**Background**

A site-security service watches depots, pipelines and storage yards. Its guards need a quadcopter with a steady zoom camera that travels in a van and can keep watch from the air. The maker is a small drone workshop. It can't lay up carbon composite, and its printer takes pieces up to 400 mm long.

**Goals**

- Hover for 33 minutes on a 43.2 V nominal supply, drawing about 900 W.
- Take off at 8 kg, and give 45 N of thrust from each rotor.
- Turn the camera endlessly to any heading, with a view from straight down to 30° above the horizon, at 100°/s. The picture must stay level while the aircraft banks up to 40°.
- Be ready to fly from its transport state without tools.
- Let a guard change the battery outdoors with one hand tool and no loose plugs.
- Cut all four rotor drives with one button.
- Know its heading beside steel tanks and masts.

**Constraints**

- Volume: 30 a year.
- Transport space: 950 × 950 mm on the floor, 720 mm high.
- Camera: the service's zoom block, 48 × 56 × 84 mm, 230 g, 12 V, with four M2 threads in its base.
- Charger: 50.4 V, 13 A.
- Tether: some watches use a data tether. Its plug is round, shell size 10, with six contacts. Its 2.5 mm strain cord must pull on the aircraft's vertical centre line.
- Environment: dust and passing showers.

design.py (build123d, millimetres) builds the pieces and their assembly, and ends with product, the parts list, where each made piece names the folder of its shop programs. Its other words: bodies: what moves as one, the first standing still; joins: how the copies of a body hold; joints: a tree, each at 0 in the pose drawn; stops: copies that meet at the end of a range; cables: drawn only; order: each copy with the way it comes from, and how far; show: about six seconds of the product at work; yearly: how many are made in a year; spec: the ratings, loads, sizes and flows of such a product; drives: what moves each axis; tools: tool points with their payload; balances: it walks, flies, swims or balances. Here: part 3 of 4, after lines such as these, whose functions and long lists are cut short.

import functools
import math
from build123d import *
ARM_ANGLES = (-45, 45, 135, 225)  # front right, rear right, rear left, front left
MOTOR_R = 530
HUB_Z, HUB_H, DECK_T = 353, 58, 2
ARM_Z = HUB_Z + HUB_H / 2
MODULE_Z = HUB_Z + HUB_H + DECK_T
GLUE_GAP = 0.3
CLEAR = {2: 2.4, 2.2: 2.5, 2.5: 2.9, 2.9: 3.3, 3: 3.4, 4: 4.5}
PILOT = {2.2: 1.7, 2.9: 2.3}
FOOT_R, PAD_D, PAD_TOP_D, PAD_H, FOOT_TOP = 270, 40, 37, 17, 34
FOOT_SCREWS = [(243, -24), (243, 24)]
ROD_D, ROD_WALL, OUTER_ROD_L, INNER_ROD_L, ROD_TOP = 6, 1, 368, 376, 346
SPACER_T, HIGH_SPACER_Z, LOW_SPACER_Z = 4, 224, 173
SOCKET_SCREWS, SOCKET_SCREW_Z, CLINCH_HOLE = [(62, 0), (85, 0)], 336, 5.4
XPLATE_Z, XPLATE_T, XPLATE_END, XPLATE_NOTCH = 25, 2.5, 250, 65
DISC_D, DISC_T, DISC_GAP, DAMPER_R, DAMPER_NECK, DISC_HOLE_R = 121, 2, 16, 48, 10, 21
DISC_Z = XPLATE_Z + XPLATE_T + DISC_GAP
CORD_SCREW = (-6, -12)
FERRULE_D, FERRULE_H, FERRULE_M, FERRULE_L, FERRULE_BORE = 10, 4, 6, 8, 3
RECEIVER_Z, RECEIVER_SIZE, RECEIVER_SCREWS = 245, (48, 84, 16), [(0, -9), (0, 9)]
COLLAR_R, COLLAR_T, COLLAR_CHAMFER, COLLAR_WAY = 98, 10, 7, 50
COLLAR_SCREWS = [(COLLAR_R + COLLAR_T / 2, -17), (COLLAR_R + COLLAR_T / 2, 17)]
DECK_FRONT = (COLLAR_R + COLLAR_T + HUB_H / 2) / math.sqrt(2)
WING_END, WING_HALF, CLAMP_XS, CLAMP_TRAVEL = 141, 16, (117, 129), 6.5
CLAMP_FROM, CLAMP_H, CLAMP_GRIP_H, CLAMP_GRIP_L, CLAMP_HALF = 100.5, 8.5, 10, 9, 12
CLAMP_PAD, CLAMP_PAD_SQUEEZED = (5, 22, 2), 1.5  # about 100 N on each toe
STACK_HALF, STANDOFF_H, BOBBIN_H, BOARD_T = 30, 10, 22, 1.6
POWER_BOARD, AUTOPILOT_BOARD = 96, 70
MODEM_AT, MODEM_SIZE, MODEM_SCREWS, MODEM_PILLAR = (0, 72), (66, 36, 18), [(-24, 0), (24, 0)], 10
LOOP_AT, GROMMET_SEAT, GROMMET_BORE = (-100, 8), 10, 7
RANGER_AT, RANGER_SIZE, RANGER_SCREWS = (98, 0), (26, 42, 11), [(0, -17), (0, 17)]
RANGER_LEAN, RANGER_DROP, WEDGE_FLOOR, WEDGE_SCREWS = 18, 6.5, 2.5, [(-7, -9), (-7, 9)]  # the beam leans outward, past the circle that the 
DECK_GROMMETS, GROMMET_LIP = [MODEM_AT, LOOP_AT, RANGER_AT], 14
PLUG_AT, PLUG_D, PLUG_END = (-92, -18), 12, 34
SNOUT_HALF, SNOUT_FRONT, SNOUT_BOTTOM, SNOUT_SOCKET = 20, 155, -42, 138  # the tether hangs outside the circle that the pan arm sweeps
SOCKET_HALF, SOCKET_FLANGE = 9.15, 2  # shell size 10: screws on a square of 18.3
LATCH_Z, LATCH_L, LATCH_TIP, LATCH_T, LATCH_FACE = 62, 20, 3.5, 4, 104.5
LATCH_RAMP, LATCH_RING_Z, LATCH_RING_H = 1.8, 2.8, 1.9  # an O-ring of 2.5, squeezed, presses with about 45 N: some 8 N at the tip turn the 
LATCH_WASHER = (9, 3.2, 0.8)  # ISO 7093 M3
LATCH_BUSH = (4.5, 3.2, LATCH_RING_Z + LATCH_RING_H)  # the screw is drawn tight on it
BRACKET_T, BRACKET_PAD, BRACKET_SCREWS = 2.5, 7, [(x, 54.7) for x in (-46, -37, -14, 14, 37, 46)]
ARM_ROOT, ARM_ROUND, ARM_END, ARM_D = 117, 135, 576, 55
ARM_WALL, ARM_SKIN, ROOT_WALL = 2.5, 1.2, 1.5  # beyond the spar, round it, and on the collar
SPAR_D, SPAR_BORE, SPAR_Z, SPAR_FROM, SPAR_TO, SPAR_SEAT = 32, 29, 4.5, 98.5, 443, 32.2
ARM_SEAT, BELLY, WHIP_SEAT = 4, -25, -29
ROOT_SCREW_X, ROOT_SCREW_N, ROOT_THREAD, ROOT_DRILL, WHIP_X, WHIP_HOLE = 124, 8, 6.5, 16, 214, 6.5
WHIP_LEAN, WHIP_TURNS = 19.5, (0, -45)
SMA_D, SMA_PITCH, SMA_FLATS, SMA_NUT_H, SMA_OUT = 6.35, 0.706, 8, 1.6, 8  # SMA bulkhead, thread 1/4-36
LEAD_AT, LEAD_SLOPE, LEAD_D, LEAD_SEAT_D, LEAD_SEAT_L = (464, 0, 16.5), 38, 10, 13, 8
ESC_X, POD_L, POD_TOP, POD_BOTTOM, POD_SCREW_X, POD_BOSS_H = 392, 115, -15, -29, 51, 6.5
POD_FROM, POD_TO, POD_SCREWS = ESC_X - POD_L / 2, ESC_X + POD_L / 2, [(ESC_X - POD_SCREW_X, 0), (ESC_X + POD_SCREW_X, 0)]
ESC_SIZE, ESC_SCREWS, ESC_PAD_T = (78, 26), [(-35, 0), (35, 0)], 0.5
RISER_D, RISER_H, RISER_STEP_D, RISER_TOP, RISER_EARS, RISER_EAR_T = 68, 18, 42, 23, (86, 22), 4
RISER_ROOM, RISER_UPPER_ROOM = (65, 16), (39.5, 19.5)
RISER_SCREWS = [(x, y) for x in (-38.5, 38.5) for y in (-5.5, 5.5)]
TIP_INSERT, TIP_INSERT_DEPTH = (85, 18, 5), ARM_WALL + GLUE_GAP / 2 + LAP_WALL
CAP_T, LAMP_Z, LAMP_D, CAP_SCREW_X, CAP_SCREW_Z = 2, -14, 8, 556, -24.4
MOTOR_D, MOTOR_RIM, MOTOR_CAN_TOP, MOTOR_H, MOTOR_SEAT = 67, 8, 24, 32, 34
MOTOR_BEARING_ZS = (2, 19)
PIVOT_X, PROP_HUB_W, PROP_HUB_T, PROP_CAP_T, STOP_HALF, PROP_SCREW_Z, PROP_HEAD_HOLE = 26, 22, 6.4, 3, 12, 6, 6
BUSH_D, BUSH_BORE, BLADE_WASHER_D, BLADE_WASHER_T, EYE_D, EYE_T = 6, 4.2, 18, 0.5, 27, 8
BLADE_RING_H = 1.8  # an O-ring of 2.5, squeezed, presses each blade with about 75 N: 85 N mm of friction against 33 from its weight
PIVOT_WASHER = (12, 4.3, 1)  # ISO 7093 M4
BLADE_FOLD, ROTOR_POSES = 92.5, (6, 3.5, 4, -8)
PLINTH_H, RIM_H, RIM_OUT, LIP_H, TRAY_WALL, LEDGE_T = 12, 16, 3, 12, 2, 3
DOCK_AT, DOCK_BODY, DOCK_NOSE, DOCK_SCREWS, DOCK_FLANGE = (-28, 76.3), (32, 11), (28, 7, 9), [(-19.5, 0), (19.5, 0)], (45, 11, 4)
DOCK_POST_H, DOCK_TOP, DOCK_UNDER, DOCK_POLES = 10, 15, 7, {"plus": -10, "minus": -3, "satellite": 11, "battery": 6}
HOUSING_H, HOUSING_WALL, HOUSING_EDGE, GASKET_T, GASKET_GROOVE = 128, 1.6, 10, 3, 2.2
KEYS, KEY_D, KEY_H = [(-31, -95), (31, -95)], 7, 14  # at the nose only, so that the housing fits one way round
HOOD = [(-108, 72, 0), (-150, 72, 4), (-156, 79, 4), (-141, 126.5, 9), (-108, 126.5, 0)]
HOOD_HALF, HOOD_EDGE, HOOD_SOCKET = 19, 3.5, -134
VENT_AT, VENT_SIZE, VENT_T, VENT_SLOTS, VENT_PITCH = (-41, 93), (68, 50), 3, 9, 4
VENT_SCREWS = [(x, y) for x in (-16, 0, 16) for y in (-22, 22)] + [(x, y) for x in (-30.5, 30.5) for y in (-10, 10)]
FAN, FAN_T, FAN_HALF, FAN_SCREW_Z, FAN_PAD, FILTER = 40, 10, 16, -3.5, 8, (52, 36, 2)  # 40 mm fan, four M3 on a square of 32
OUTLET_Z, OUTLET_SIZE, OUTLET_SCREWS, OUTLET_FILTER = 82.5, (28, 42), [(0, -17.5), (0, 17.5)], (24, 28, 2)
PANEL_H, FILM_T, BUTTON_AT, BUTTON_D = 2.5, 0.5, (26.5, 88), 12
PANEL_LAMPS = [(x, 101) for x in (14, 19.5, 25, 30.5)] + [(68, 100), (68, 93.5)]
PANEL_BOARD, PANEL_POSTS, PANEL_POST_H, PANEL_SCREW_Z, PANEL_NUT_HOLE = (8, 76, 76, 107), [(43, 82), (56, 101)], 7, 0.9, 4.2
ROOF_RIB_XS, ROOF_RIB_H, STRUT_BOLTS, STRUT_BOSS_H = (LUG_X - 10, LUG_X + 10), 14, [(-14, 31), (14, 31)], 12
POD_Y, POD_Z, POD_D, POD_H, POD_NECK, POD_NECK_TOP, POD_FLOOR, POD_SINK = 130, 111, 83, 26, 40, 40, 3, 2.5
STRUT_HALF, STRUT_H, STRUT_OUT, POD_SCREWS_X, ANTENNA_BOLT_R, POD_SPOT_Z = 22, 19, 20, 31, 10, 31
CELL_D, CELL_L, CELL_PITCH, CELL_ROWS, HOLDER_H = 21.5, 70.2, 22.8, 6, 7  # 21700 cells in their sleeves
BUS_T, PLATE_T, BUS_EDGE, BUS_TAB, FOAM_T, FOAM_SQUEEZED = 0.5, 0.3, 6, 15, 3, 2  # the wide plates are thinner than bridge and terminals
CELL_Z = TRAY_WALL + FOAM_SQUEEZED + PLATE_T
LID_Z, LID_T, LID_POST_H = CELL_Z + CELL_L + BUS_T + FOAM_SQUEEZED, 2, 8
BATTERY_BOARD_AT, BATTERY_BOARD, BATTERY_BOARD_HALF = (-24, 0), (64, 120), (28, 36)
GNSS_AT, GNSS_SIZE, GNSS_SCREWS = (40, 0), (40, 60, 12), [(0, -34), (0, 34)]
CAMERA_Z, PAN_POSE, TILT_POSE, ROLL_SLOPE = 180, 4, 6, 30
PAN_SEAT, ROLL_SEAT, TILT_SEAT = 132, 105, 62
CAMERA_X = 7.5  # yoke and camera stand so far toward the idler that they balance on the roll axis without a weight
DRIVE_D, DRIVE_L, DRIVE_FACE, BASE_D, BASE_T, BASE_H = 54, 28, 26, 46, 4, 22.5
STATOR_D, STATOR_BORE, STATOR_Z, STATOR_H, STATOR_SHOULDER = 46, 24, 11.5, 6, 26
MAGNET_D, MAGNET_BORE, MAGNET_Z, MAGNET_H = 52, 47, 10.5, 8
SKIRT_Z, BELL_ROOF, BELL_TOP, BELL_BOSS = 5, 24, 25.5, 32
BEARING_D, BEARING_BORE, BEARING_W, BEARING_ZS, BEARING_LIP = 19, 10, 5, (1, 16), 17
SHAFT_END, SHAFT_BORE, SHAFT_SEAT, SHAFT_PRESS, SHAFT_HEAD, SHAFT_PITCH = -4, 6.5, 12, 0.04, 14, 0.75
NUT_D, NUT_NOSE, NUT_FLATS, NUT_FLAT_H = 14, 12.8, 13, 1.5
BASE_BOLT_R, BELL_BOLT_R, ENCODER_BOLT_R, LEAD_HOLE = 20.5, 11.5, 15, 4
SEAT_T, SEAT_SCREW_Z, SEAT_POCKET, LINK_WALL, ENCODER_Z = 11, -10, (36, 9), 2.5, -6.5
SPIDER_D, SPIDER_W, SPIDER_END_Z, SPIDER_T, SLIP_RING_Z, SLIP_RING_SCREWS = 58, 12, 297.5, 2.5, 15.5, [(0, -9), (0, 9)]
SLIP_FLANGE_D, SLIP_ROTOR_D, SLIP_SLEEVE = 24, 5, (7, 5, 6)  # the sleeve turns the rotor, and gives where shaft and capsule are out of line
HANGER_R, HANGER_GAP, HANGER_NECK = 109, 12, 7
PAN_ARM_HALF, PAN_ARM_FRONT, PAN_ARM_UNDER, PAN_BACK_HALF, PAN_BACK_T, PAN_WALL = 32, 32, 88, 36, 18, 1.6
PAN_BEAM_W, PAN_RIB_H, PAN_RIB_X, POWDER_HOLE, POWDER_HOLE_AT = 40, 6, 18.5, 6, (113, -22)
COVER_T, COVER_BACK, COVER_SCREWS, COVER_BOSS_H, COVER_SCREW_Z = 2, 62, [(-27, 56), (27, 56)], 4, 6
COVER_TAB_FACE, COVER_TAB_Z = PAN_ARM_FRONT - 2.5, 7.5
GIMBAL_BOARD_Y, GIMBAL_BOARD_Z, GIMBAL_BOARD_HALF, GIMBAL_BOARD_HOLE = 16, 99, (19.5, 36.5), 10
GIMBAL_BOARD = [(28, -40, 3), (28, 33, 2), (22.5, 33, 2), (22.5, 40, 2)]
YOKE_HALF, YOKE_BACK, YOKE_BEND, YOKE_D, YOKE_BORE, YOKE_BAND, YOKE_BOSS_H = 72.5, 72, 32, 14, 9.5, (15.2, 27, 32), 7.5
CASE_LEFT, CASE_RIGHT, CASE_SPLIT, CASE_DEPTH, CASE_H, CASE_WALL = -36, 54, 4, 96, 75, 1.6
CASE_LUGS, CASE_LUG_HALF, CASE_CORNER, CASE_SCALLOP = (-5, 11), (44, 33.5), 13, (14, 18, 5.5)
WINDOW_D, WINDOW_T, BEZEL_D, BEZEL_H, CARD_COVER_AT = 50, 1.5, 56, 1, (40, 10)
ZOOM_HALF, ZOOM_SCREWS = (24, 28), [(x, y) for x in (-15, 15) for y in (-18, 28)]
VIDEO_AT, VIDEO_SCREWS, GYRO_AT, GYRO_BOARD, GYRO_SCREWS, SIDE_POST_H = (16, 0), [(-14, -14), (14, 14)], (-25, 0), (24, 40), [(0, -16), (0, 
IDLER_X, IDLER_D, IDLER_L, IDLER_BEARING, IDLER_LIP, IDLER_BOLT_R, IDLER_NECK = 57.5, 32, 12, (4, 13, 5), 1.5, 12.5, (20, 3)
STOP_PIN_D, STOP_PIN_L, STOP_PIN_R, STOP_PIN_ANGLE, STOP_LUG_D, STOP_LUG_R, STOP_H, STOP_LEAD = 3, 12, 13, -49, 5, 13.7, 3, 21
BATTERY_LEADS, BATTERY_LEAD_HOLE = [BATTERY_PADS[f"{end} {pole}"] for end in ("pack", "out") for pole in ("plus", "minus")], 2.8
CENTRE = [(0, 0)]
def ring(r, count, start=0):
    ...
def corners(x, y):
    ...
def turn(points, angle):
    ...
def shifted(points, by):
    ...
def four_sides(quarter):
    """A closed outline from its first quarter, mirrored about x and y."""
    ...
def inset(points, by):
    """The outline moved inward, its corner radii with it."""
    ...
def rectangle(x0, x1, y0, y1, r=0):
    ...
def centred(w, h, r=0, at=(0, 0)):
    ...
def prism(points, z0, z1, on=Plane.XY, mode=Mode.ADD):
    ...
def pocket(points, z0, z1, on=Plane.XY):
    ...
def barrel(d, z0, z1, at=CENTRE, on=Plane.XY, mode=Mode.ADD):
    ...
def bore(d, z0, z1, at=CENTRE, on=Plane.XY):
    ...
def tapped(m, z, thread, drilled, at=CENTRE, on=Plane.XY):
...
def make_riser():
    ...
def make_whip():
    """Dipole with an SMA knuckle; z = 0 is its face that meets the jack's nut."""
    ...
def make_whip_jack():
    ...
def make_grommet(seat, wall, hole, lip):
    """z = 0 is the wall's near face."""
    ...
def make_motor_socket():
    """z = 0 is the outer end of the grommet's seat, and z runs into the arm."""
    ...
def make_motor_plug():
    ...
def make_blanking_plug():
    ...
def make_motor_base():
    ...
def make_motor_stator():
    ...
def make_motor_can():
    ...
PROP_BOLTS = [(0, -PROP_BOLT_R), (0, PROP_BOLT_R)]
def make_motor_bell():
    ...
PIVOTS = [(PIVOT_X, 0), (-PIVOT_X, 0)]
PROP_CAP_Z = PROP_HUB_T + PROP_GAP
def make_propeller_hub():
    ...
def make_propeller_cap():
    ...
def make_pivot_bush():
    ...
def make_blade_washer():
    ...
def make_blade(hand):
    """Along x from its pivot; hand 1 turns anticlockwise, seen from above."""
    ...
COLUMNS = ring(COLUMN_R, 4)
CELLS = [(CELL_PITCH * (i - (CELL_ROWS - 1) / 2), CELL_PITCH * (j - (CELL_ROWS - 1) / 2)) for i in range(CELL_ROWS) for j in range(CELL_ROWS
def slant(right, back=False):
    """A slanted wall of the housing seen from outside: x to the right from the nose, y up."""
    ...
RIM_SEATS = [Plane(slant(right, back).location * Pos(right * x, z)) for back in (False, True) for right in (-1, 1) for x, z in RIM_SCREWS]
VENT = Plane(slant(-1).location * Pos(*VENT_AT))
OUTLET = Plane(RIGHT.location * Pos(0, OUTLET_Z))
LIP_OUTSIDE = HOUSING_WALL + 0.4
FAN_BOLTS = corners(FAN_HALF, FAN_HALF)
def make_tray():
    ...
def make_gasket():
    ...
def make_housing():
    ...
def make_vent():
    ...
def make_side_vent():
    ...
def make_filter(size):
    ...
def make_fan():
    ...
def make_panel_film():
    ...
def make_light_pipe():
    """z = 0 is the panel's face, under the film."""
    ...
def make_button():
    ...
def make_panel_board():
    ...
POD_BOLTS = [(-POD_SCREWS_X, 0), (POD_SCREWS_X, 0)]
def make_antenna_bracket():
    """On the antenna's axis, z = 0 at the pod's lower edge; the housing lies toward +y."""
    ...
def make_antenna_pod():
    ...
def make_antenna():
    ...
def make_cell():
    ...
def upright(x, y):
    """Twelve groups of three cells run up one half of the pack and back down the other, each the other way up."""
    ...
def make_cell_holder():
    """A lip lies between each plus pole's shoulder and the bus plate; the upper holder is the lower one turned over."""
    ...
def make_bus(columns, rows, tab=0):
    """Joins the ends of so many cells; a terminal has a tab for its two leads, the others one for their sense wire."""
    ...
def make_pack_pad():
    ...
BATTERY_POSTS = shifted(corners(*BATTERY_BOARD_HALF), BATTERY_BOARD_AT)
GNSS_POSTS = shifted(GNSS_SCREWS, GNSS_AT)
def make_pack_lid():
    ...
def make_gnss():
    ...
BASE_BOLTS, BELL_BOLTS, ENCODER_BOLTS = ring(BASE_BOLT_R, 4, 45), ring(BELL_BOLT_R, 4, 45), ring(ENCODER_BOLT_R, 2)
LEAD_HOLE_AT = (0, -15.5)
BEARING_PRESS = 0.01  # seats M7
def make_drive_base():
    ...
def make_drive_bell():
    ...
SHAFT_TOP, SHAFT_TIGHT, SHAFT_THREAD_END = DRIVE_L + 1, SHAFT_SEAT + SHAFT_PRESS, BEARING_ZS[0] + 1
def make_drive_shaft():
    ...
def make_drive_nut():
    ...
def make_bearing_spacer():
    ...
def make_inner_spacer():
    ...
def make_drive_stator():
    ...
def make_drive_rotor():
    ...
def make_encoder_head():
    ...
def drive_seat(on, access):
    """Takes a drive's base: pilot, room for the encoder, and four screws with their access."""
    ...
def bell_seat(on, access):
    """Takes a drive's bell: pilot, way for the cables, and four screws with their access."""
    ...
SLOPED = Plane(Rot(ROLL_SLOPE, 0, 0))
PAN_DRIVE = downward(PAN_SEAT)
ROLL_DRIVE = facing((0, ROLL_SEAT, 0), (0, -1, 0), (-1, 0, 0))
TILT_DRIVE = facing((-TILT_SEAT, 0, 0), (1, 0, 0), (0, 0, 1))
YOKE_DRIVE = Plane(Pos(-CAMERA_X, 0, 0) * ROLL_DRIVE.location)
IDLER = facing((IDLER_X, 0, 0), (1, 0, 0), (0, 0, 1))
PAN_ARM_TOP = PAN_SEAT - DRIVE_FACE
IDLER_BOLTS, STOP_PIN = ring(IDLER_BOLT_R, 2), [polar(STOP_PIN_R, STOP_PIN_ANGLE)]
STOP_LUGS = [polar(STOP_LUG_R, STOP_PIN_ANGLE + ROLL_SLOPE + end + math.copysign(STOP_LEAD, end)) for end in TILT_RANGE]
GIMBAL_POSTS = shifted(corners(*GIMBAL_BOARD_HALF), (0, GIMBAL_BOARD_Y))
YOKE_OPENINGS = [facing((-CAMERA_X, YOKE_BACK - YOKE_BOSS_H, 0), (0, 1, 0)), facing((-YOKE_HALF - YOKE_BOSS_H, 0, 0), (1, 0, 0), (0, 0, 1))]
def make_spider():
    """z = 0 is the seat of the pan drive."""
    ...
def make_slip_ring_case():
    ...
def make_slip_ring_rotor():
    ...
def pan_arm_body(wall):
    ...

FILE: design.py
def make_pan_arm():
    roll = Plane(SLOPED.location * ROLL_DRIVE.location)
    under, elbow, back = PAN_ARM_TOP - PAN_RIB_H, COVER_BACK - 2.5, ROLL_SEAT + PAN_BACK_T
    rib = [(0, under), (elbow, under), (elbow, 0), (back, 0), (back, PAN_ARM_TOP), (0, PAN_ARM_TOP)]
    with BuildPart() as room:
        add(pan_arm_body(PAN_WALL))
        # A beam ties the pan seat to the side walls. Two ribs run from it over the board, and on as webs round the elbow to the roll seat's bosses
        pocket(centred(2 * PAN_ARM_HALF, PAN_BEAM_W), under, PAN_ARM_TOP)
        for side in (-1, 1):
            web = Plane.YZ.offset(side * PAN_RIB_X - PAN_WALL / 2)
            pocket(rib, 0, PAN_WALL, web)
            barrel(POWDER_HOLE, 0, PAN_WALL, turn([POWDER_HOLE_AT], ROLL_SLOPE), web)
    with BuildPart() as arm:
        add(pan_arm_body(0))
        add(room.part, mode=Mode.SUBTRACT)
        pocket(rectangle(2.5 - PAN_ARM_HALF, PAN_ARM_HALF - 2.5, 2.5 - PAN_ARM_FRONT, elbow, 4), PAN_ARM_UNDER, PAN_ARM_UNDER + PAN_WALL)
        barrel(8, PAN_ARM_UNDER, PAN_ARM_TOP - 1, COVER_SCREWS)
        # The cover goes on last, so its rear screws are driven from above.
        bore(CLEAR[2.2], PAN_ARM_UNDER, PAN_ARM_TOP, COVER_SCREWS)
        bore(6, PAN_ARM_UNDER, PAN_ARM_UNDER + COVER_BOSS_H, COVER_SCREWS)
        bore(4.6, PAN_ARM_UNDER + COVER_SCREW_Z, PAN_ARM_TOP, COVER_SCREWS)
        barrel(5.5, GIMBAL_BOARD_Z, PAN_ARM_TOP - 1, GIMBAL_POSTS)
        bore(PILOT[2.2], GIMBAL_BOARD_Z, PAN_ARM_TOP - 1, GIMBAL_POSTS)
        prism(centred(10, PAN_ARM_TOP - PAN_ARM_UNDER - 1, at=(0, (PAN_ARM_TOP + PAN_ARM_UNDER) / 2)), COVER_TAB_FACE, PAN_ARM_FRONT - 1, FRONT)
        bore(CLEAR[2.2], COVER_TAB_FACE, PAN_ARM_FRONT, [(0, PAN_ARM_UNDER + COVER_TAB_Z)], FRONT)
        bore(4.6, COVER_TAB_FACE + COVER_T, PAN_ARM_FRONT, [(0, PAN_ARM_UNDER + COVER_TAB_Z)], FRONT)
        bore(2, PAN_ARM_FRONT - 1, PAN_ARM_FRONT, [(0, PAN_ARM_UNDER + COVER_TAB_Z + 6)], FRONT)
        bell_seat(PAN_DRIVE, 2)
        bore(SHAFT_HEAD + 0.6, under, PAN_ARM_TOP)
        barrel(BASE_D + 3, -2, 0.5, on=roll)
        barrel(7, SEAT_SCREW_Z, 0, BASE_BOLTS, roll)
        drive_seat(roll, 10)
    return arm.part


def make_pan_cover():
    """z = 0 is the face that meets the pan arm."""
    with BuildPart() as cover:
        prism(rectangle(-PAN_ARM_HALF, PAN_ARM_HALF, -PAN_ARM_FRONT, COVER_BACK, 6), -COVER_T, 0)
        barrel(5.5, 0, COVER_BOSS_H, COVER_SCREWS)
        bore(PILOT[2.2], 0.8 - COVER_T, COVER_BOSS_H, COVER_SCREWS)
        prism(rectangle(-4, 4, -1, COVER_TAB_Z + 3.5), COVER_TAB_FACE - 4.8, COVER_TAB_FACE, FRONT)
        bore(PILOT[2.2], COVER_TAB_FACE - 4.8, COVER_TAB_FACE, [(0, COVER_TAB_Z)], FRONT)
    return cover.part


def yoke_tube(d, left, right):
    with BuildPart() as tube:
        with BuildLine() as path:
            FilletPolyline((-YOKE_HALF, left), (-YOKE_HALF, YOKE_BACK), (YOKE_HALF, YOKE_BACK), (YOKE_HALF, right), radius=YOKE_BEND)
        with BuildSketch(FRONT.offset(-left)):
            with Locations((-YOKE_HALF, 0)):
                Circle(d / 2)
        sweep(path=path.line)
        fillet([e for face in tube.faces().filter_by(GeomType.PLANE) for e in face.edges()], 0.4 * d)
    return tube.part


def make_yoke():
    """x along the tilt axis, y along the roll axis."""
    with BuildPart() as yoke:
        add(yoke_tube(YOKE_D, -12, -12))
        barrel(BELL_BOSS + 8, DRIVE_FACE - 0.2, DRIVE_L + 5, on=YOKE_DRIVE)
        barrel(DRIVE_D - 2, -SEAT_T, 1, on=TILT_DRIVE)
        barrel(IDLER_D - 1, IDLER_L, IDLER_L + LINK_WALL, on=IDLER)
        add(yoke_tube(YOKE_BORE, -6, 22), mode=Mode.SUBTRACT)
        add(FRONT.location * Pos(-YOKE_HALF, 0, -YOKE_BAND[2]) * make_ring(YOKE_BAND[0], YOKE_D - 2, YOKE_BAND[2] - YOKE_BAND[1]))
        bore(IDLER_D + 0.6, -5, IDLER_L, on=IDLER)
        bore(8, IDLER_L, IDLER_L + 12, on=IDLER)
        bore(CLEAR[2.5], IDLER_L, IDLER_L + LINK_WALL, IDLER_BOLTS, IDLER)
        bell_seat(YOKE_DRIVE, 12)
        pocket(centred(BELL_BOSS, 6), DRIVE_L, DRIVE_L + 3, YOKE_DRIVE)
        drive_seat(TILT_DRIVE, 3)
        # In line with the roll and tilt shafts, an opening lets each small plug be led round the corner.
        for opening in YOKE_OPENINGS:
            barrel(11, 0, ARM_WALL, on=opening)
            bore(WHIP_HOLE, 0, ARM_WALL, on=opening)
            bore(8, ARM_WALL, YOKE_BOSS_H - 1, on=opening)
    return yoke.part


IDLER_ROOM, IDLER_THREAD, IDLER_DRILL = 19, 7, 9
IDLER_SEAT, IDLER_FLOOR = IDLER_BEARING[1] - BEARING_PRESS, IDLER_LIP + IDLER_BEARING[2] + 0.5
IDLER_INSIDE = [(IDLER_BEARING[1] - 2, 0), (IDLER_BEARING[1] - 2, IDLER_LIP), (IDLER_SEAT, IDLER_LIP), (IDLER_SEAT, IDLER_FLOOR - 0.4), (IDLER_SEAT + 0.8, IDLER_FLOOR), (IDLER_ROOM, IDLER_FLOOR), (IDLER_ROOM, IDLER_L)]


def make_idler_housing():
    with BuildPart() as housing:
        turned(lathe_profile([(IDLER_D, 0), (IDLER_D, IDLER_L)], IDLER_INSIDE))
        tapped(2.5, IDLER_L, IDLER_THREAD, IDLER_DRILL, IDLER_BOLTS)
        bore(STOP_PIN_D, 0, IDLER_L, STOP_PIN)
    return housing.part


BUSH_NOSE, BUSH_L = 6.8, IDLER_X + IDLER_LIP - CASE_RIGHT
IDLER_BUSH_OUTSIDE = [(IDLER_NECK[0], 0), IDLER_NECK, (BUSH_NOSE, IDLER_NECK[1]), (BUSH_NOSE, BUSH_L)]


def make_idler_bush():
    with BuildPart() as bush:
        turned(lathe_profile(IDLER_BUSH_OUTSIDE, [(BUSH_BORE, 0), (BUSH_BORE, BUSH_L)]))
    return bush.part


CASE_BOLTS = corners(*CASE_LUG_HALF)
SIDE_WALL = facing((CASE_RIGHT - CASE_WALL - SIDE_POST_H, 0, 0), (-1, 0, 0), (0, 1, 0))
SIDE_POSTS = shifted(VIDEO_SCREWS, VIDEO_AT) + shifted(GYRO_SCREWS, GYRO_AT)
ZOOM_SCREW_Z = -ZOOM_HALF[1] - 5


@functools.cache
def camera_shell():
    y, z = CASE_DEPTH / 2, CASE_H / 2
    room = inset(four_sides([(y, z - CASE_CORNER), (y - CASE_CORNER, z)]), CASE_WALL)
    with BuildPart() as case:
        add(rounded_prism(centred(CASE_DEPTH, CASE_H, 5), CASE_LEFT, CASE_RIGHT, 3.5, Plane.YZ))
        # Scallops along the four edges lead the driver to the lugs.
        for corner in corners(y, z):
            pocket(centred(*CASE_SCALLOP, corner), CASE_LEFT, CASE_LUGS[0], Plane.YZ)
            pocket(centred(*CASE_SCALLOP, corner), CASE_LUGS[1], CASE_RIGHT, Plane.YZ)
        barrel(8.6, *CASE_LUGS, CASE_BOLTS, Plane.YZ)
        prism(centred(11, 25, 2, CARD_COVER_AT), y - 1, y + 1.5, FRONT)
        pocket(room, CASE_LEFT + CASE_WALL, CASE_RIGHT - CASE_WALL, Plane.YZ)
        barrel(BEZEL_D, y - 3.5, y + BEZEL_H, on=FRONT)
        bore(WINDOW_D - 3, y - 3.5, y, on=FRONT)
        bore(WINDOW_D + GLUE_GAP, y - 2.2, y + BEZEL_H, on=FRONT)
        barrel(7.5, 1 - z, -ZOOM_HALF[1], ZOOM_SCREWS)
        bore(CLEAR[2], -z, -ZOOM_HALF[1], ZOOM_SCREWS)
        bore(4.4, -z, ZOOM_SCREW_Z, ZOOM_SCREWS)
    return case.part


def make_camera_left():
    with BuildPart() as half:
        add(camera_shell())
        split(bisect_by=Plane.YZ.offset(CASE_SPLIT), keep=Keep.BOTTOM)
        barrel(BELL_BOSS + 5, DRIVE_FACE, DRIVE_L + LINK_WALL, on=TILT_DRIVE)
        bell_seat(TILT_DRIVE, 1)
        bore(PILOT[2.2], CASE_LUGS[0] + 1, CASE_SPLIT, CASE_BOLTS, Plane.YZ)
    return half.part


def make_camera_right():
    with BuildPart() as half:
        add(camera_shell())
        split(bisect_by=Plane.YZ.offset(CASE_SPLIT), keep=Keep.TOP)
        bore(CLEAR[2.2], CASE_SPLIT, CASE_LUGS[1], CASE_BOLTS, Plane.YZ)
        barrel(10, CASE_RIGHT - 8, CASE_RIGHT - 1, on=Plane.YZ)
        # Two lugs meet the idler's pin 4 degrees past each end of the tilt, so that a hand can't wind up the cable.
        barrel(IDLER_D + 4, CASE_RIGHT - 3, CASE_RIGHT - 1, on=Plane.YZ)
        barrel(STOP_LUG_D, CASE_RIGHT - IDLER_X - 1, CASE_RIGHT - IDLER_X + STOP_H, STOP_LUGS, IDLER)
        bore(5, CASE_RIGHT - 7, CASE_RIGHT, on=Plane.YZ)
        barrel(5.5, -SIDE_POST_H - 0.5, 0, SIDE_POSTS, SIDE_WALL)
        bore(PILOT[2.2], -7, 0, SIDE_POSTS, SIDE_WALL)
    return half.part

def make_window():
    with BuildPart() as window:
        barrel(WINDOW_D, 0, WINDOW_T)
    return window.part


def make_zoom_block():
    with BuildPart() as block:
        prism(centred(2 * ZOOM_HALF[0], 2 * ZOOM_HALF[1], 3), -40, 28, FRONT)
        barrel(45, 28, 44, on=FRONT)
        for d, deep in ((41, 1), (30, 3), (18, 5)):
            bore(d, 44 - deep, 44, on=FRONT)
        bore(2, -ZOOM_HALF[1], 4 - ZOOM_HALF[1], ZOOM_SCREWS)
    return block.part


def make_video_encoder():
    with BuildPart() as module:
        prism(centred(36, 36, 2), 0, BOARD_T)
        prism(centred(20, 20, 1), BOARD_T, 7)
        bore(CLEAR[2.2], 0, BOARD_T, VIDEO_SCREWS)
    return module.part


# ---- Where everything stands

FLOOR, FLIP = Location(), Rot(180, 0, 0)
LEGS = [Rot(0, 0, angle) for angle in ARM_ANGLES]
DISC = Pos(0, 0, DISC_Z)
RECEIVER = LEGS[2] * receiver_plane().location
HUB = Pos(0, 0, HUB_Z)
HUB_FRONT = HUB * FRONT.location
LATCH = HUB_FRONT * Pos(0, LATCH_Z, LATCH_FACE)
NOSE_SOCKET = HUB * Pos(0, -SNOUT_SOCKET, SNOUT_BOTTOM) * FLIP
GIMBAL_PLUG = HUB * Pos(*PLUG_AT, -DECK_T) * FLIP
WEDGE = HUB * Pos(*RANGER_AT, -DECK_T)
RANGER = WEDGE * RANGER_SEAT.location
POWER = HUB * Pos(0, 0, STANDOFF_H - DECK_T)
AUTOPILOT = POWER * Pos(0, 0, BOARD_T + BOBBIN_H)
ARMS = [Pos(0, 0, ARM_Z) * leg for leg in LEGS]
COLLARS = [arm * COLLAR_SEAT.location for arm in ARMS]
LEAD_SEATS = [arm * LEAD_SEAT.location for arm in ARMS]
TIPS = [arm * Plane.YZ.offset(ARM_END).location for arm in ARMS]
SINKS = [arm * Pos(ESC_X, 0, BELLY) for arm in ARMS]
ESCS = [sink * Pos(0, 0, ESC_PAD_T) for sink in SINKS]
WHIP_SEATS = [arm * Pos(WHIP_X, 0, WHIP_SEAT) for arm in ARMS]
RISERS = [arm * Pos(MOTOR_R, 0, ARM_SEAT) for arm in ARMS]
MOTORS = [riser * Pos(0, 0, RISER_TOP) for riser in RISERS]
ROTORS = [motor * Rot(0, 0, 90 + pose) for motor, pose in zip(MOTORS, ROTOR_POSES)]
PROPS = [rotor * Pos(0, 0, MOTOR_SEAT) for rotor in ROTORS]
BLADES = [[prop * Pos(*at, PROP_CAP_Z - BLADE_WASHER_T - EYE_T / 2) * Rot(0, 0, angle) for at, angle in zip(PIVOTS, (BLADE_FOLD, 180 - BLADE_FOLD))] for prop in PROPS]
MODULE = Pos(0, 0, MODULE_Z)
SIDES = [MODULE * Rot(0, 0, angle) for angle in (0, 180)]
PACKED = MODULE * PACK.location
DOCKED = MODULE * DOCK.location
LID = PACKED * Pos(0, 0, LID_Z)
BATTERY = LID * Pos(*BATTERY_BOARD_AT, LID_T + LID_POST_H)
GNSS = LID * Pos(*GNSS_AT, LID_T + LID_POST_H)
HOUSING = MODULE * Pos(0, 0, RIM_H)
VENTED, PANELLED, AIRED = HOUSING * VENT.location, HOUSING * slant(1).location, HOUSING * OUTLET.location
FAN_AT = VENTED * Pos(0, 0, -FAN_PAD) * FLIP
PANEL_BACK = PANELLED * Pos(0, 0, -HOUSING_WALL - PANEL_POST_H - BOARD_T)
CHARGE_SOCKET = HOUSING * Pos(HOOD_SOCKET, 0, HOOD[0][1]) * FLIP
PODS = [HOUSING * Rot(0, 0, angle) * Pos(0, -POD_Y, POD_Z) for angle in (0, 180)]
CROSS = Pos(0, 0, CAMERA_Z)
SPIDER = CROSS * Pos(0, 0, PAN_SEAT)
SLIP_RING = SPIDER * Pos(0, 0, SLIP_RING_Z)
PANNED = CROSS * Rot(0, 0, PAN_POSE)
COVER = PANNED * Pos(0, 0, PAN_ARM_UNDER)
GIMBAL = PANNED * Pos(0, GIMBAL_BOARD_Y, GIMBAL_BOARD_Z) * Rot(0, 180, 0)
YOKE = PANNED * Pos(CAMERA_X, 0, 0) * Rot(ROLL_SLOPE, 0, 0)
CAMERA = PANNED * Pos(CAMERA_X, 0, 0) * Rot(-TILT_POSE, 0, 0)
IDLED = YOKE * IDLER.location
CAMERA_SIDE = CAMERA * Plane.YZ.location
CAMERA_WALL = CAMERA * SIDE_WALL.location
BASES = [CROSS * PAN_DRIVE.location, YOKE * YOKE_DRIVE.location, YOKE * TILT_DRIVE.location]
BELLS = [PANNED * PAN_DRIVE.location, YOKE * YOKE_DRIVE.location, CAMERA * TILT_DRIVE.location]

HALF_PACK = 1.5 * CELL_PITCH
CELL_PLACES = [PACKED * Pos(x, y, CELL_Z) * (FLOOR if upright(x, y) else Pos(0, 0, CELL_L) * FLIP) for x, y in CELLS]
BUS_BELOW = [(side * HALF_PACK, row * CELL_PITCH) for side in (-1, 1) for row in (-2, 0, 2)]
BUS_ABOVE = [(side * HALF_PACK, row * CELL_PITCH) for side in (-1, 1) for row in (-1, 1)]
BUS_BRIDGE, BUS_TERMINALS = [(0, 2.5 * CELL_PITCH)], [(side * HALF_PACK, -2.5 * CELL_PITCH) for side in (-1, 1)]


def at(frames, points, z, flip=False):
    """Places at height z on one frame or several; flipped, a screw points up the frame's z."""
    frames = frames if isinstance(frames, list) else [frames]
    return [frame * Pos(x, y, z) * (FLIP if flip else FLOOR) for frame in frames for x, y in points]


def tab_outward(centres, z):
    return [PACKED * Pos(x, y, z) * Rot(0, 0, 0 if x > 0 else 180) for x, y in centres]


FIXINGS = {
    "Foot screw": ("ISO7045 M3x25", at(LEGS, FOOT_SCREWS, FOOT_TOP)),
    "Foot nut": ("ISO10511 M3", at(LEGS, FOOT_SCREWS, PAD_H, True)),
    "Pad insert": ("INSERT M4x6", at(LEGS, [(FOOT_R, 0)], PAD_H, True)),
    "Pad screw": ("ISO7380 M4x12", at(LEGS, [(FOOT_R, 0)], PAD_H - 6, True)),
    "Ferrule nut": ("ISO4035 M6", at(DISC, CENTRE, 0, True)),
    "Cord screw": ("ISO7045 M4x10", at(DISC, [CORD_SCREW], DISC_T)),
    "Cord nut": ("ISO10511 M4", at(DISC, [CORD_SCREW], 0, True)),
    "Receiver screw": ("ISO7380 M3x12", at(RECEIVER, RECEIVER_SCREWS, -ROD_D - 2.5, True)),
    "Leg nut": ("CLINCH M4", at(LEGS, SOCKET_SCREWS, HUB_Z)),
    "Leg screw": ("ISO7380 M4x20", at(LEGS, SOCKET_SCREWS, SOCKET_SCREW_Z, True)),
    "Deck screw": ("ISO7380 M4x8", at(LEGS, COLLAR_SCREWS, HUB_Z - DECK_T, True) + at(LEGS, COLLAR_SCREWS, MODULE_Z)),
    "Standoff": (f"STANDOFF M3x{STANDOFF_H}", at(HUB, STACK, -DECK_T)),
    "Autopilot screw": ("ISO7380 M3x6", at(AUTOPILOT, STACK, BOARD_T)),
    "Modem screw": ("ISO7380 M3x6", at(HUB, shifted(MODEM_SCREWS, MODEM_AT), 0)),
    "Range finder screw": ("ISO7380 M3x6", at(RANGER, RANGER_SCREWS, WEDGE_FLOOR)),
    "Wedge screw": ("TAPPING 2.9x9.5", at(WEDGE, WEDGE_SCREWS, DECK_T)),
    "Module plug screw": ("ISO7380 M2.5x6", at(DOCKED, DOCK_SCREWS, 0)),
    "Module socket screw": ("TAPPING 2.2x6.5", at(DOCKED, DOCK_SCREWS, DOCK_POST_H + 2)),
    "Gimbal socket nut": ("ISO4035 M12x1", at(HUB, [PLUG_AT], 0)),
    "Bracket screw": ("TAPPING 2.2x9.5", at(HUB_FRONT, BRACKET_SCREWS, DECK_FRONT + BRACKET_T)),
    "Latch insert": ("INSERT M3x4", [LATCH]),
    "Latch O-ring": ("ORING 4.5x2.5", at(LATCH, CENTRE, LATCH_RING_Z + LATCH_RING_H / 2)),
    "Latch screw": ("ISO4762 M3x10", at(LATCH, CENTRE, LATCH_BUSH[2] + LATCH_WASHER[2])),
    "Socket screw": ("TAPPING 2.2x6.5", at([NOSE_SOCKET, CHARGE_SOCKET], SOCKET_BOLTS, SOCKET_FLANGE)),
    "Clamp screw": ("ISO7380 M4x8", at(SIDES, [(x, 0) for x in CLAMP_XS], -DECK_T, True)),
    "Arm screw": ("ISO7380 M3x6", [collar * root_screw_plane(k, ARM_D / 2, ROOT_SCREW_X - COLLAR_R).location for collar in COLLARS for k in range(ROOT_SCREW_N)]),
    "Pod insert": ("INSERT M3x4", at(ARMS, POD_SCREWS, BELLY, True)),
    "Pod screw": ("ISO7380 M3x8", at(ARMS, POD_SCREWS, POD_BOTTOM, True)),
    "Controller screw": ("ISO7380 M2.5x6", at(ESCS, ESC_SCREWS, BOARD_T)),
    "Tip cap screw": ("TAPPING 2.2x6.5", at(ARMS, [(CAP_SCREW_X, 0)], CAP_SCREW_Z, True)),
    "Riser screw": ("ISO4762 M3x14", at(RISERS, RISER_SCREWS, RISER_EAR_T)),
    "Motor screw": ("ISO4762 M4x8", at(RISERS, MOTOR_BOLTS, RISER_UPPER_ROOM[1], True)),
    "Propeller screw": ("ISO4762 M3x12", at(PROPS, PROP_BOLTS, PROP_SCREW_Z)),
    "Blade O-ring": ("ORING 6x2.5", at(PROPS, PIVOTS, PROP_HUB_T + BLADE_RING_H / 2)),
    "Pivot screw": ("ISO7380 M4x20", at(PROPS, PIVOTS, PROP_CAP_Z + PROP_CAP_T + PIVOT_WASHER[2])),
    "Lid insert": ("INSERT M3x4", at(LID, COLUMNS, 0)),
    "Lid screw": ("ISO7380 M3x6", at(LID, COLUMNS, LID_T)),
    "Lid board screw": ("TAPPING 2.9x9.5", at(LID, BATTERY_POSTS + GNSS_POSTS, LID_T + LID_POST_H + BOARD_T)),
    "Rim insert": ("INSERT M3x4", [HOUSING * seat.location * Pos(0, 0, -LIP_OUTSIDE) for seat in RIM_SEATS]),
    "Rim screw": ("ISO7380 M3x6", [HOUSING * seat.location for seat in RIM_SEATS]),
    "Key screw": ("TAPPING 2.2x9.5", at(MODULE, KEYS, PLINTH_H, True)),
    "Vent screw": ("TAPPING 2.2x9.5", at(VENTED, VENT_SCREWS, VENT_T) + at(AIRED, OUTLET_SCREWS, VENT_T)),
    "Fan screw": ("ISO7380 M3x12", at(VENTED, FAN_BOLTS, FAN_SCREW_Z)),
    "Panel nut": ("CLINCH M2.5", at(PANEL_BACK, PANEL_POSTS, 0, True)),
    "Panel screw": ("ISO7380 M2.5x14", at(PANELLED, PANEL_POSTS, PANEL_SCREW_Z)),
    "Button nut": ("ISO4035 M12x0.75", at(PANELLED, [BUTTON_AT], -HOUSING_WALL, True)),
    "Strut screw": ("TAPPING 2.9x13", at(PODS, STRUT_BOLTS, POD_FLOOR)),
    "Antenna pod screw": ("TAPPING 2.9x9.5", at(PODS, POD_BOLTS, POD_SINK, True)),
    "Antenna screw": ("ISO7380 M2.5x6", at(PODS, ring(ANTENNA_BOLT_R, 3, 90), POD_NECK_TOP - 2.5, True)),
    "Slip ring screw": ("TAPPING 2.2x6.5", at(SLIP_RING, SLIP_RING_SCREWS, 2)),
    "Base screw": ("ISO7380 M2.5x14", at(BASES, BASE_BOLTS, SEAT_SCREW_Z, True)),
    "Bell screw": ("ISO7380 M2.5x6", at(BELLS, BELL_BOLTS, DRIVE_L + LINK_WALL)),
    "Encoder screw": ("ISO4762 M2x10", at(BASES, ENCODER_BOLTS, ENCODER_Z, True)),
    "Cover screw": ("TAPPING 2.2x6.5", at(COVER, COVER_SCREWS, COVER_SCREW_Z) + at(COVER * FRONT.location, [(0, COVER_TAB_Z)], COVER_TAB_FACE + COVER_T)),
    "Gimbal board screw": ("TAPPING 2.2x6.5", at(PANNED, GIMBAL_POSTS, GIMBAL_BOARD_Z - BOARD_T, True)),
    "Idler screw": ("ISO7380 M2.5x8", at(IDLED, IDLER_BOLTS, IDLER_L + LINK_WALL)),
    "Stop pin": ("ISO2338 3x12", at(IDLED, STOP_PIN, -STOP_H)),
    "Axle insert": ("INSERT M4x6", at(CAMERA_SIDE, CENTRE, CASE_RIGHT)),
    "Axle screw": ("ISO4762 M4x16", at(CAMERA_SIDE, CENTRE, IDLER_X + IDLER_LIP + IDLER_BEARING[2])),
    "Case screw": ("TAPPING 2.2x13", at(CAMERA_SIDE, CASE_BOLTS, CASE_LUGS[1])),
    "Zoom screw": ("ISO4762 M2x8", at(CAMERA, ZOOM_SCREWS, ZOOM_SCREW_Z, True)),
    "Camera board screw": ("TAPPING 2.2x6.5", at(CAMERA_WALL, SIDE_POSTS, BOARD_T)),
}
OTHER_STANDARDS = {"ISO10511 M3": (make_nut, 3, 5.5, 2.4, 4), "ISO10511 M4": (make_nut, 4, 7, 2.9, 5), "ISO4035 M6": (make_nut, 6, 10, 3.2, 3.2), "ISO4035 M12x1": (make_nut, 12, 18, 6, 6),
                   "ISO4035 M12x0.75": (make_nut, 12, 18, 6, 6), "INSERT M3x4": (make_insert, 3, 4), "INSERT M4x6": (make_insert, 4, 6), "CLINCH M4": (make_clinch_nut, 4, CLINCH_HOLE, 7.9, 2),
                   "CLINCH M2.5": (make_clinch_nut, 2.5, PANEL_NUT_HOLE, 6.3, 1.5), "ORING 4.5x2.5": (make_o_ring, 4.5, 2.5), "ORING 6x2.5": (make_o_ring, 6, 2.5),
                   "ISO2338 3x12": (make_pin, STOP_PIN_D, STOP_PIN_L), f"STANDOFF M3x{STANDOFF_H}": (make_ring, 4.2, 3, STANDOFF_H)}


def placed(piece, places):
    return [place * piece for place in places]


def fixings(name):
    standard, places = FIXINGS[name]
    make, *sizes = OTHER_STANDARDS.get(standard, (make_screw, standard))
    return placed(make(*sizes), places)


def make_power_board():
    return make_board((POWER_BOARD, POWER_BOARD), STACK, 3.2)


def make_autopilot_board():
    return make_board((AUTOPILOT_BOARD, AUTOPILOT_BOARD), STACK, 3.2)


def make_controller_board():
    return make_board(ESC_SIZE, ESC_SCREWS, 2.7)


def make_battery_board():
    with BuildPart() as board:
        add(make_board(BATTERY_BOARD, corners(*BATTERY_BOARD_HALF), 3.2))
        bore(BATTERY_LEAD_HOLE, 0, BOARD_T, BATTERY_LEADS)
    return board.part


def make_gimbal_board():
    with BuildPart() as board:
        prism(GIMBAL_BOARD + [(-x, y, r) for x, y, r in GIMBAL_BOARD[::-1]], 0, BOARD_T)
        bore(2.7, 0, BOARD_T, corners(*GIMBAL_BOARD_HALF))
        bore(GIMBAL_BOARD_HOLE, 0, BOARD_T, [(0, -GIMBAL_BOARD_Y)])
    return board.part


def make_gyro_board():
    return make_board(GYRO_BOARD, GYRO_SCREWS, 2.7)


if __name__ == "__main__":
    assembly = Compound(children=[
        Pos(0, 0, XPLATE_Z) * make_x_plate(),  # X plate-1
        *placed(make_foot(), LEGS),  # Foot
        *placed(make_pad(), at(LEGS, [(FOOT_R, 0)], 0)),  # Foot pad
        *placed(make_rod(OUTER_ROD_L), [leg * rod_plane(0).location for leg in LEGS]),  # Outer rod
        *placed(make_rod(INNER_ROD_L), [leg * rod_plane(side).location for leg in LEGS for side in (-1, 1)]),  # Inner rod
        *placed(make_spacer(HIGH_SPACER_Z), LEGS[:2]),  # High spacer
        *placed(make_spacer(LOW_SPACER_Z), LEGS[2:]),  # Low spacer
        *placed(make_leg_socket(), LEGS),  # Leg socket
        *placed(make_damper(20, DISC_GAP, DAMPER_NECK, 16, 3, XPLATE_T, DISC_T), at(DISC, DAMPERS, -DISC_GAP)),  # Disc damper
        DISC * make_disc(),  # Disc-1
        DISC * Pos(0, 0, DISC_T) * make_ferrule(),  # Ferrule-1
        RECEIVER * make_receiver(),  # Receiver-1
        LEGS[2] * make_receiver_clamp(),  # Receiver clamp-1
        HUB * Pos(0, 0, -DECK_T) * make_lower_deck(),  # Lower deck-1
        HUB * Pos(0, 0, HUB_H) * make_upper_deck(),  # Upper deck-1
        HUB * Pos(0, 0, HUB_H) * make_deck_floor(),  # Deck floor-1
        DOCKED * make_dock_plug(),  # Module plug-1
        *placed(make_collar(), COLLARS),  # Root collar
        HUB * make_hub_body(),  # Hub body-1
        POWER * make_power_board(),  # Power board-1
        *placed(make_bobbin(), at(POWER, STACK, BOARD_T)),  # Rubber mount
        AUTOPILOT * make_autopilot_board(),  # Autopilot board-1
        HUB * Pos(*MODEM_AT, -DECK_T) * FLIP * make_modem(),  # Modem-1
        *placed(make_grommet(GROMMET_SEAT, DECK_T, GROMMET_BORE, GROMMET_LIP), at(HUB, DECK_GROMMETS, -DECK_T)),  # Deck grommet
        WEDGE * make_ranger_wedge(),  # Range finder wedge-1
        RANGER * FLIP * make_ranger(),  # Range finder-1
        GIMBAL_PLUG * make_gimbal_socket(),  # Gimbal socket-1
        GIMBAL_PLUG * make_gimbal_plug(),  # Gimbal plug-1
        HUB * make_nose_bay(),  # Nose bay-1
        NOSE_SOCKET * make_data_socket(),  # Data socket-1
        CHARGE_SOCKET * make_round_socket(),  # Round socket-1
        HUB_FRONT * Pos(0, 0, DECK_FRONT) * make_latch_bracket(),  # Latch bracket-1
        LATCH * make_latch(),  # Latch-1
        LATCH * make_latch_bush(),  # Latch bush-1
        LATCH * Pos(0, 0, LATCH_BUSH[2]) * make_ring(*LATCH_WASHER),  # Latch washer-1
        *placed(make_module_clamp(), at(SIDES, [(CLAMP_FROM, 0)], 0)),  # Module clamp
        *placed(make_clamp_pad(), at(SIDES, [(CLAMP_FROM + CLAMP_RELIEF / 2, 0)], CLAMP_LIP_Z - CLAMP_PAD[2])),  # Clamp pad
        *placed(make_arm(), ARMS),  # Arm
        *placed(make_spar(), [arm * Plane.YZ.location * Pos(0, SPAR_Z, SPAR_FROM) for arm in ARMS]),  # Arm spar
        *placed(make_arm_tip(), ARMS),  # Arm tip
        *placed(make_tip_insert(), at(RISERS, CENTRE, -TIP_INSERT_DEPTH - TIP_INSERT[2])),  # Tip insert
        *placed(make_tip_cap(), TIPS),  # Tip cap
        *placed(make_lamp(), at(TIPS, [(0, LAMP_Z)], CAP_T)),  # Lamp
        *placed(make_pod(), ARMS),  # Pod
        *placed(make_heat_sink(), SINKS),  # Heat sink
        *placed(make_thermal_pad(), SINKS),  # Thermal pad
        *placed(make_controller_board(), ESCS),  # Speed controller board
        *placed(make_whip_jack(), WHIP_SEATS[:2]),  # Whip jack
        *placed(make_nut(SMA_D, SMA_FLATS, SMA_NUT_H, SMA_NUT_H), at(WHIP_SEATS[:2], CENTRE, -SMA_NUT_H)),  # Jack nut
        *placed(make_grommet(LEAD_SEAT_D, LEAD_SEAT_L, LEAD_D, LEAD_SEAT_D + 3), LEAD_SEATS),  # Lead grommet
        *placed(make_motor_socket(), LEAD_SEATS),  # Motor socket
        *placed(make_motor_plug(), LEAD_SEATS),  # Motor plug
        *placed(make_whip(), [seat * Pos(0, 0, -SMA_NUT_H) * Rot(0, 0, angle) for seat, angle in zip(WHIP_SEATS, WHIP_TURNS)]),  # Whip antenna
        WHIP_SEATS[2] * make_grommet(WHIP_HOLE, ARM_WALL, 5, 10),  # Arm grommet-1
        *placed(make_blanking_plug(), [WHIP_SEATS[3], *[YOKE * opening.location for opening in YOKE_OPENINGS]]),  # Blanking plug
        *placed(make_riser(), RISERS),  # Motor riser
        *placed(make_motor_base(), MOTORS),  # Motor base
        *placed(make_motor_stator(), at(MOTORS, CENTRE, 12.5)),  # Motor stator
        *placed(make_ring(15, 9.4, 5), [motor * Pos(0, 0, z) for motor in MOTORS for z in MOTOR_BEARING_ZS]),  # Motor bearing outer ring
        *placed(make_ring(8.9, 6, 5), [rotor * Pos(0, 0, z) for rotor in ROTORS for z in MOTOR_BEARING_ZS]),  # Motor bearing inner ring
        *placed(make_motor_can(), ROTORS),  # Motor magnet can
        *placed(make_motor_bell(), ROTORS),  # Motor bell
        *placed(make_propeller_hub(), PROPS),  # Propeller hub
        *placed(make_propeller_cap(), at(PROPS, CENTRE, PROP_CAP_Z)),  # Propeller cap
        *placed(make_pivot_bush(), at(PROPS, PIVOTS, PROP_HUB_T)),  # Pivot bush
        *placed(make_blade_washer(), at(PROPS, PIVOTS, PROP_HUB_T + BLADE_RING_H) + at(PROPS, PIVOTS, PROP_CAP_Z - BLADE_WASHER_T)),  # Blade washer
        *placed(make_ring(*PIVOT_WASHER), at(PROPS, PIVOTS, PROP_CAP_Z + PROP_CAP_T)),  # Pivot washer
        *placed(make_blade(1), BLADES[0] + BLADES[2]),  # Blade CCW
        *placed(make_blade(-1), BLADES[1] + BLADES[3]),  # Blade CW
        MODULE * make_tray(),  # Tray-1
        DOCKED * make_dock_socket(),  # Module socket-1
        HOUSING * Pos(0, 0, -GASKET_GROOVE) * make_gasket(),  # Housing gasket-1
        *placed(make_pack_pad(), at(PACKED, CENTRE, TRAY_WALL) + at(LID, CENTRE, -FOAM_T)),  # Pack pad
        *placed(make_cell(), CELL_PLACES),  # Cell
        *placed(make_cell_holder(), at(PACKED, CENTRE, CELL_Z) + at(PACKED, CENTRE, CELL_Z + CELL_L, True)),  # Cell holder
        *placed(make_bus(3, 2), tab_outward(BUS_BELOW, CELL_Z - PLATE_T) + tab_outward(BUS_ABOVE, CELL_Z + CELL_L)),  # Bus plate
        *placed(make_bus(6, 1), tab_outward(BUS_BRIDGE, CELL_Z + CELL_L)),  # Bus bridge
        *placed(make_bus(3, 1, BUS_TAB), at(PACKED, BUS_TERMINALS, CELL_Z + CELL_L)),  # Bus terminal
        LID * make_pack_lid(),  # Pack lid-1
        BATTERY * make_battery_board(),  # Battery board-1
        GNSS * make_gnss(),  # Satellite receiver-1
        HOUSING * make_housing(),  # Housing-1
        VENTED * make_vent(),  # Vent-1
        VENTED * Pos(0, 0, 0.5 - FILTER[2]) * make_filter(FILTER),  # Filter-1
        FAN_AT * make_fan(),  # Fan-1
        AIRED * make_side_vent(),  # Side vent-1
        AIRED * Pos(0, 0, 0.5 - OUTLET_FILTER[2]) * make_filter(OUTLET_FILTER),  # Outlet filter-1
        *placed(make_light_pipe(), at(PANELLED, PANEL_LAMPS, PANEL_H)),  # Light pipe
        PANELLED * Pos(0, 0, PANEL_H) * make_panel_film(),  # Panel film-1
        PANELLED * Pos(*BUTTON_AT, PANEL_H + FILM_T) * make_button(),  # Power button-1

        PANEL_BACK * make_panel_board(),  # Panel board-1
        *placed(make_antenna_bracket(), PODS),  # Antenna bracket
        *placed(make_antenna_pod(), PODS),  # Antenna pod
        *placed(make_antenna(), at(PODS, CENTRE, POD_NECK_TOP)),  # Helix antenna
        *placed(make_damper(13, HANGER_GAP, HANGER_NECK, 11, 2, SPIDER_T, SPIDER_T), at(LEGS, [(HANGER_R, 0)], SPIDER_END_Z + SPIDER_T)),  # Gimbal damper
        SPIDER * make_spider(),  # Spider-1
        SLIP_RING * make_slip_ring_case(),  # Slip ring case-1
        SLIP_RING * make_slip_ring_rotor(),  # Slip ring rotor-1
        SPIDER * Pos(0, 0, -SLIP_SLEEVE[2] / 2) * make_ring(*SLIP_SLEEVE),  # Slip ring sleeve-1
        *placed(make_drive_base(), BASES),  # Drive base
        *placed(make_grommet(LEAD_HOLE, BASE_T, 2.6, 6), at(BASES, [LEAD_HOLE_AT], 0)),  # Drive grommet
        *placed(make_drive_stator(), at(BASES, CENTRE, STATOR_Z)),  # Drive stator
        *placed(make_ring(BEARING_D, 13.4, BEARING_W), [base * Pos(0, 0, z) for base in BASES for z in BEARING_ZS]),  # Drive bearing outer ring
        *placed(make_ring(12.9, BEARING_BORE, BEARING_W), [bell * Pos(0, 0, z) for bell in BELLS for z in BEARING_ZS]),  # Drive bearing inner ring
        *placed(make_bearing_spacer(), at(BASES, CENTRE, BEARING_ZS[0] + BEARING_W)),  # Bearing spacer
        *placed(make_inner_spacer(), at(BELLS, CENTRE, BEARING_ZS[0] + BEARING_W)),  # Inner spacer
        *placed(make_encoder_head(), BASES),  # Encoder head
        *placed(make_drive_bell(), BELLS),  # Drive bell
        *placed(make_drive_rotor(), at(BELLS, CENTRE, MAGNET_Z)),  # Drive rotor
        *placed(make_drive_shaft(), BELLS),  # Drive shaft
        *placed(make_drive_nut(), BELLS),  # Drive nut
        *placed(make_ring(21, NUT_D + 0.05, 2), at(BELLS, CENTRE, SHAFT_END)),  # Encoder ring
        PANNED * make_pan_arm(),  # Pan arm-1
        COVER * make_pan_cover(),  # Pan cover-1
        GIMBAL * make_gimbal_board(),  # Gimbal board-1
        YOKE * make_yoke(),  # Yoke-1
        IDLED * make_idler_housing(),  # Idler housing-1
        IDLED * Pos(0, 0, IDLER_LIP) * make_ring(IDLER_BEARING[1], 7.4, IDLER_BEARING[2]),  # Idler bearing outer ring-1
        IDLED * Pos(0, 0, IDLER_LIP) * make_ring(6.9, IDLER_BEARING[0], IDLER_BEARING[2]),  # Idler bearing inner ring-1
        CAMERA_SIDE * Pos(0, 0, CASE_RIGHT) * make_idler_bush(),  # Idler bush-1
        CAMERA * make_camera_left(),  # Camera case left-1
        CAMERA * make_camera_right(),  # Camera case right-1
        CAMERA * FRONT.location * Pos(0, 0, CASE_DEPTH / 2 - 2.2) * make_window(),  # Camera window-1
        CAMERA * make_zoom_block(),  # Zoom block-1
        CAMERA_WALL * Pos(*VIDEO_AT) * make_video_encoder(),  # Video encoder-1
        CAMERA_WALL * Pos(*GYRO_AT) * make_gyro_board(),  # Gyro board-1
        *fixings("Foot screw"),  # Foot screw
        *fixings("Foot nut"),  # Foot nut
        *fixings("Pad insert"),  # Pad insert
        *fixings("Pad screw"),  # Pad screw
        *fixings("Ferrule nut"),  # Ferrule nut
        *fixings("Cord screw"),  # Cord screw
        *fixings("Cord nut"),  # Cord nut
        *fixings("Receiver screw"),  # Receiver screw
        *fixings("Leg nut"),  # Leg nut
        *fixings("Leg screw"),  # Leg screw
        *fixings("Deck screw"),  # Deck screw
        *fixings("Standoff"),  # Standoff
        *fixings("Autopilot screw"),  # Autopilot screw
        *fixings("Modem screw"),  # Modem screw
        *fixings("Range finder screw"),  # Range finder screw
        *fixings("Wedge screw"),  # Wedge screw
        *fixings("Module plug screw"),  # Module plug screw
        *fixings("Module socket screw"),  # Module socket screw
        *fixings("Gimbal socket nut"),  # Gimbal socket nut
        *fixings("Bracket screw"),  # Bracket screw
        *fixings("Latch insert"),  # Latch insert
        *fixings("Latch O-ring"),  # Latch O-ring
        *fixings("Latch screw"),  # Latch screw
        *fixings("Socket screw"),  # Socket screw
        *fixings("Clamp screw"),  # Clamp screw
        *fixings("Arm screw"),  # Arm screw
        *fixings("Pod insert"),  # Pod insert
        *fixings("Pod screw"),  # Pod screw
        *fixings("Controller screw"),  # Controller screw
        *fixings("Tip cap screw"),  # Tip cap screw
        *fixings("Riser screw"),  # Riser screw
        *fixings("Motor screw"),  # Motor screw
        *fixings("Propeller screw"),  # Propeller screw
        *fixings("Blade O-ring"),  # Blade O-ring
        *fixings("Pivot screw"),  # Pivot screw
        *fixings("Lid insert"),  # Lid insert
        *fixings("Lid screw"),  # Lid screw
        *fixings("Lid board screw"),  # Lid board screw
        *fixings("Rim insert"),  # Rim insert
        *fixings("Rim screw"),  # Rim screw
        *fixings("Key screw"),  # Key screw
        *fixings("Vent screw"),  # Vent screw
        *fixings("Fan screw"),  # Fan screw
        *fixings("Panel nut"),  # Panel nut
        *fixings("Panel screw"),  # Panel screw
        *fixings("Button nut"),  # Button nut
        *fixings("Strut screw"),  # Strut screw
        *fixings("Antenna pod screw"),  # Antenna pod screw
        *fixings("Antenna screw"),  # Antenna screw
        *fixings("Slip ring screw"),  # Slip ring screw
        *fixings("Base screw"),  # Base screw
        *fixings("Bell screw"),  # Bell screw
        *fixings("Encoder screw"),  # Encoder screw
        *fixings("Cover screw"),  # Cover screw
        *fixings("Gimbal board screw"),  # Gimbal board screw
        *fixings("Idler screw"),  # Idler screw
        *fixings("Stop pin"),  # Stop pin
        *fixings("Axle insert"),  # Axle insert
        *fixings("Axle screw"),  # Axle screw
        *fixings("Case screw"),  # Case screw
        *fixings("Zoom screw"),  # Zoom screw
        *fixings("Camera board screw"),  # Camera board screw
    ])


# ---- The product

def of(name, *numbers):
    return [f"{name}-{n}" for n in numbers]


def share(name, k, each):
    """The copies that belong to the k-th arm, leg or drive."""
    return of(name, *range(k * each + 1, (k + 1) * each + 1))


def every(name):
    return share(name, 0, len(FIXINGS[name][1]))


def spot(frame, *point):
    return [round(v, 2) for v in (frame * Pos(*point)).position]


def way(frame, *direction):
    return [round(v, 5) for v in (frame * Pos(*(direction or (0, 0, 1)))).position - frame.position]


def holes(d, pitch, points, z0, z1, male=False):
    return [{"male": male, "d": d, "pitch": pitch, "from": [x, y, z0], "to": [x, y, z1]} for x, y in points]


def made(name, material, finish, **more):
    return {name: {"folder": name.lower().replace(" ", "_"), "material": material, "finish": finish, **more}}


def bought(name, what, material, finish, grams, **more):
    return {name: {"bought": what, "material": material, "finish": finish, "grams": grams, **more}}


NYLON, BLACK, ALUMINIUM = "#2c2e2d plastic", "#17181a paint", "aluminium 6061-T6"
OUTRUNNER = "brushless outrunner motor 6007, 24N28P, 160 rpm/V, 50 V 1100 W, with two 696 bearings"
TORQUE_MOTOR = "frameless outer-rotor torque motor 52 x 11, 18N22P, 24 V 12 W, 0.16 N m"
ENCODER = "magnetic ring encoder, absolute, 17 bit, 5 V"
SLIP = "capsule slip ring 12.4 mm, 18 ways, 2 A, with Ethernet pairs"
DOCKING = "blind-mate battery connector, keyed, 2 blades of 60 A and 6 signal pins"
PHASES = "sealed round connector 10 mm, keyed, 3 poles, 15 A and 30 A peak"
PRINTED = ["Foot", "High spacer", "Low spacer", "Leg socket", "Receiver clamp", "Deck floor", "Hub body", "Nose bay", "Latch bracket", "Latch", "Tip cap", "Pod", "Tray", "Cell holder", "Pack lid", "Housing", "Vent",
           "Side vent", "Antenna bracket", "Antenna pod", "Spider", "Pan arm", "Pan cover", "Yoke", "Camera case left", "Camera case right", "Range finder wedge"]
ANODISED = ["Outer rod", "Inner rod", "Lower deck", "Upper deck", "Root collar", "Module clamp", "Motor riser", "Propeller hub", "Propeller cap", "Drive base", "Drive bell", "Idler housing", "Idler bush"]
BLACK_SCREWS = ["Pivot screw", "Pod screw", "Deck screw", "Clamp screw", "Bell screw"]
BOARDS = ["Power board", "Autopilot board", "Speed controller board", "Battery board", "Panel board", "Gimbal board", "Gyro board"]
PIECES = [
    *[made(name, "PA12", NYLON) for name in PRINTED],
    *[made(name, ALUMINIUM, "#17181a anodised") for name in ANODISED],
    *[made(name, ALUMINIUM, "aluminium") for name in ("Tip insert", "Heat sink", "Bearing spacer", "Inner spacer")],
    *[made(name, "FR4", "green") for name in BOARDS],
    *[made(name, "copper", "copper") for name in ("Bus plate", "Bus bridge", "Bus terminal")],
    *[made(name, "phenolic laminate", "#303234 plastic") for name in ("X plate", "Disc")],
    *[made(name, "PA12", "#566064 paint") for name in ("Arm", "Arm tip")],
    made("Ferrule", "stainless steel 303", "stainless steel", threads=holes(FERRULE_M, 1, CENTRE, -FERRULE_L, -FERRULE_RELIEF[1], True)),
    made("Pivot bush", "stainless steel 303", "stainless steel"),
    made("Latch bush", "stainless steel 303", "stainless steel"),
    made("Drive shaft", "aluminium 7075-T6", "aluminium", threads=holes(BEARING_BORE, SHAFT_PITCH, CENTRE, SHAFT_END, SHAFT_THREAD_END, True)),
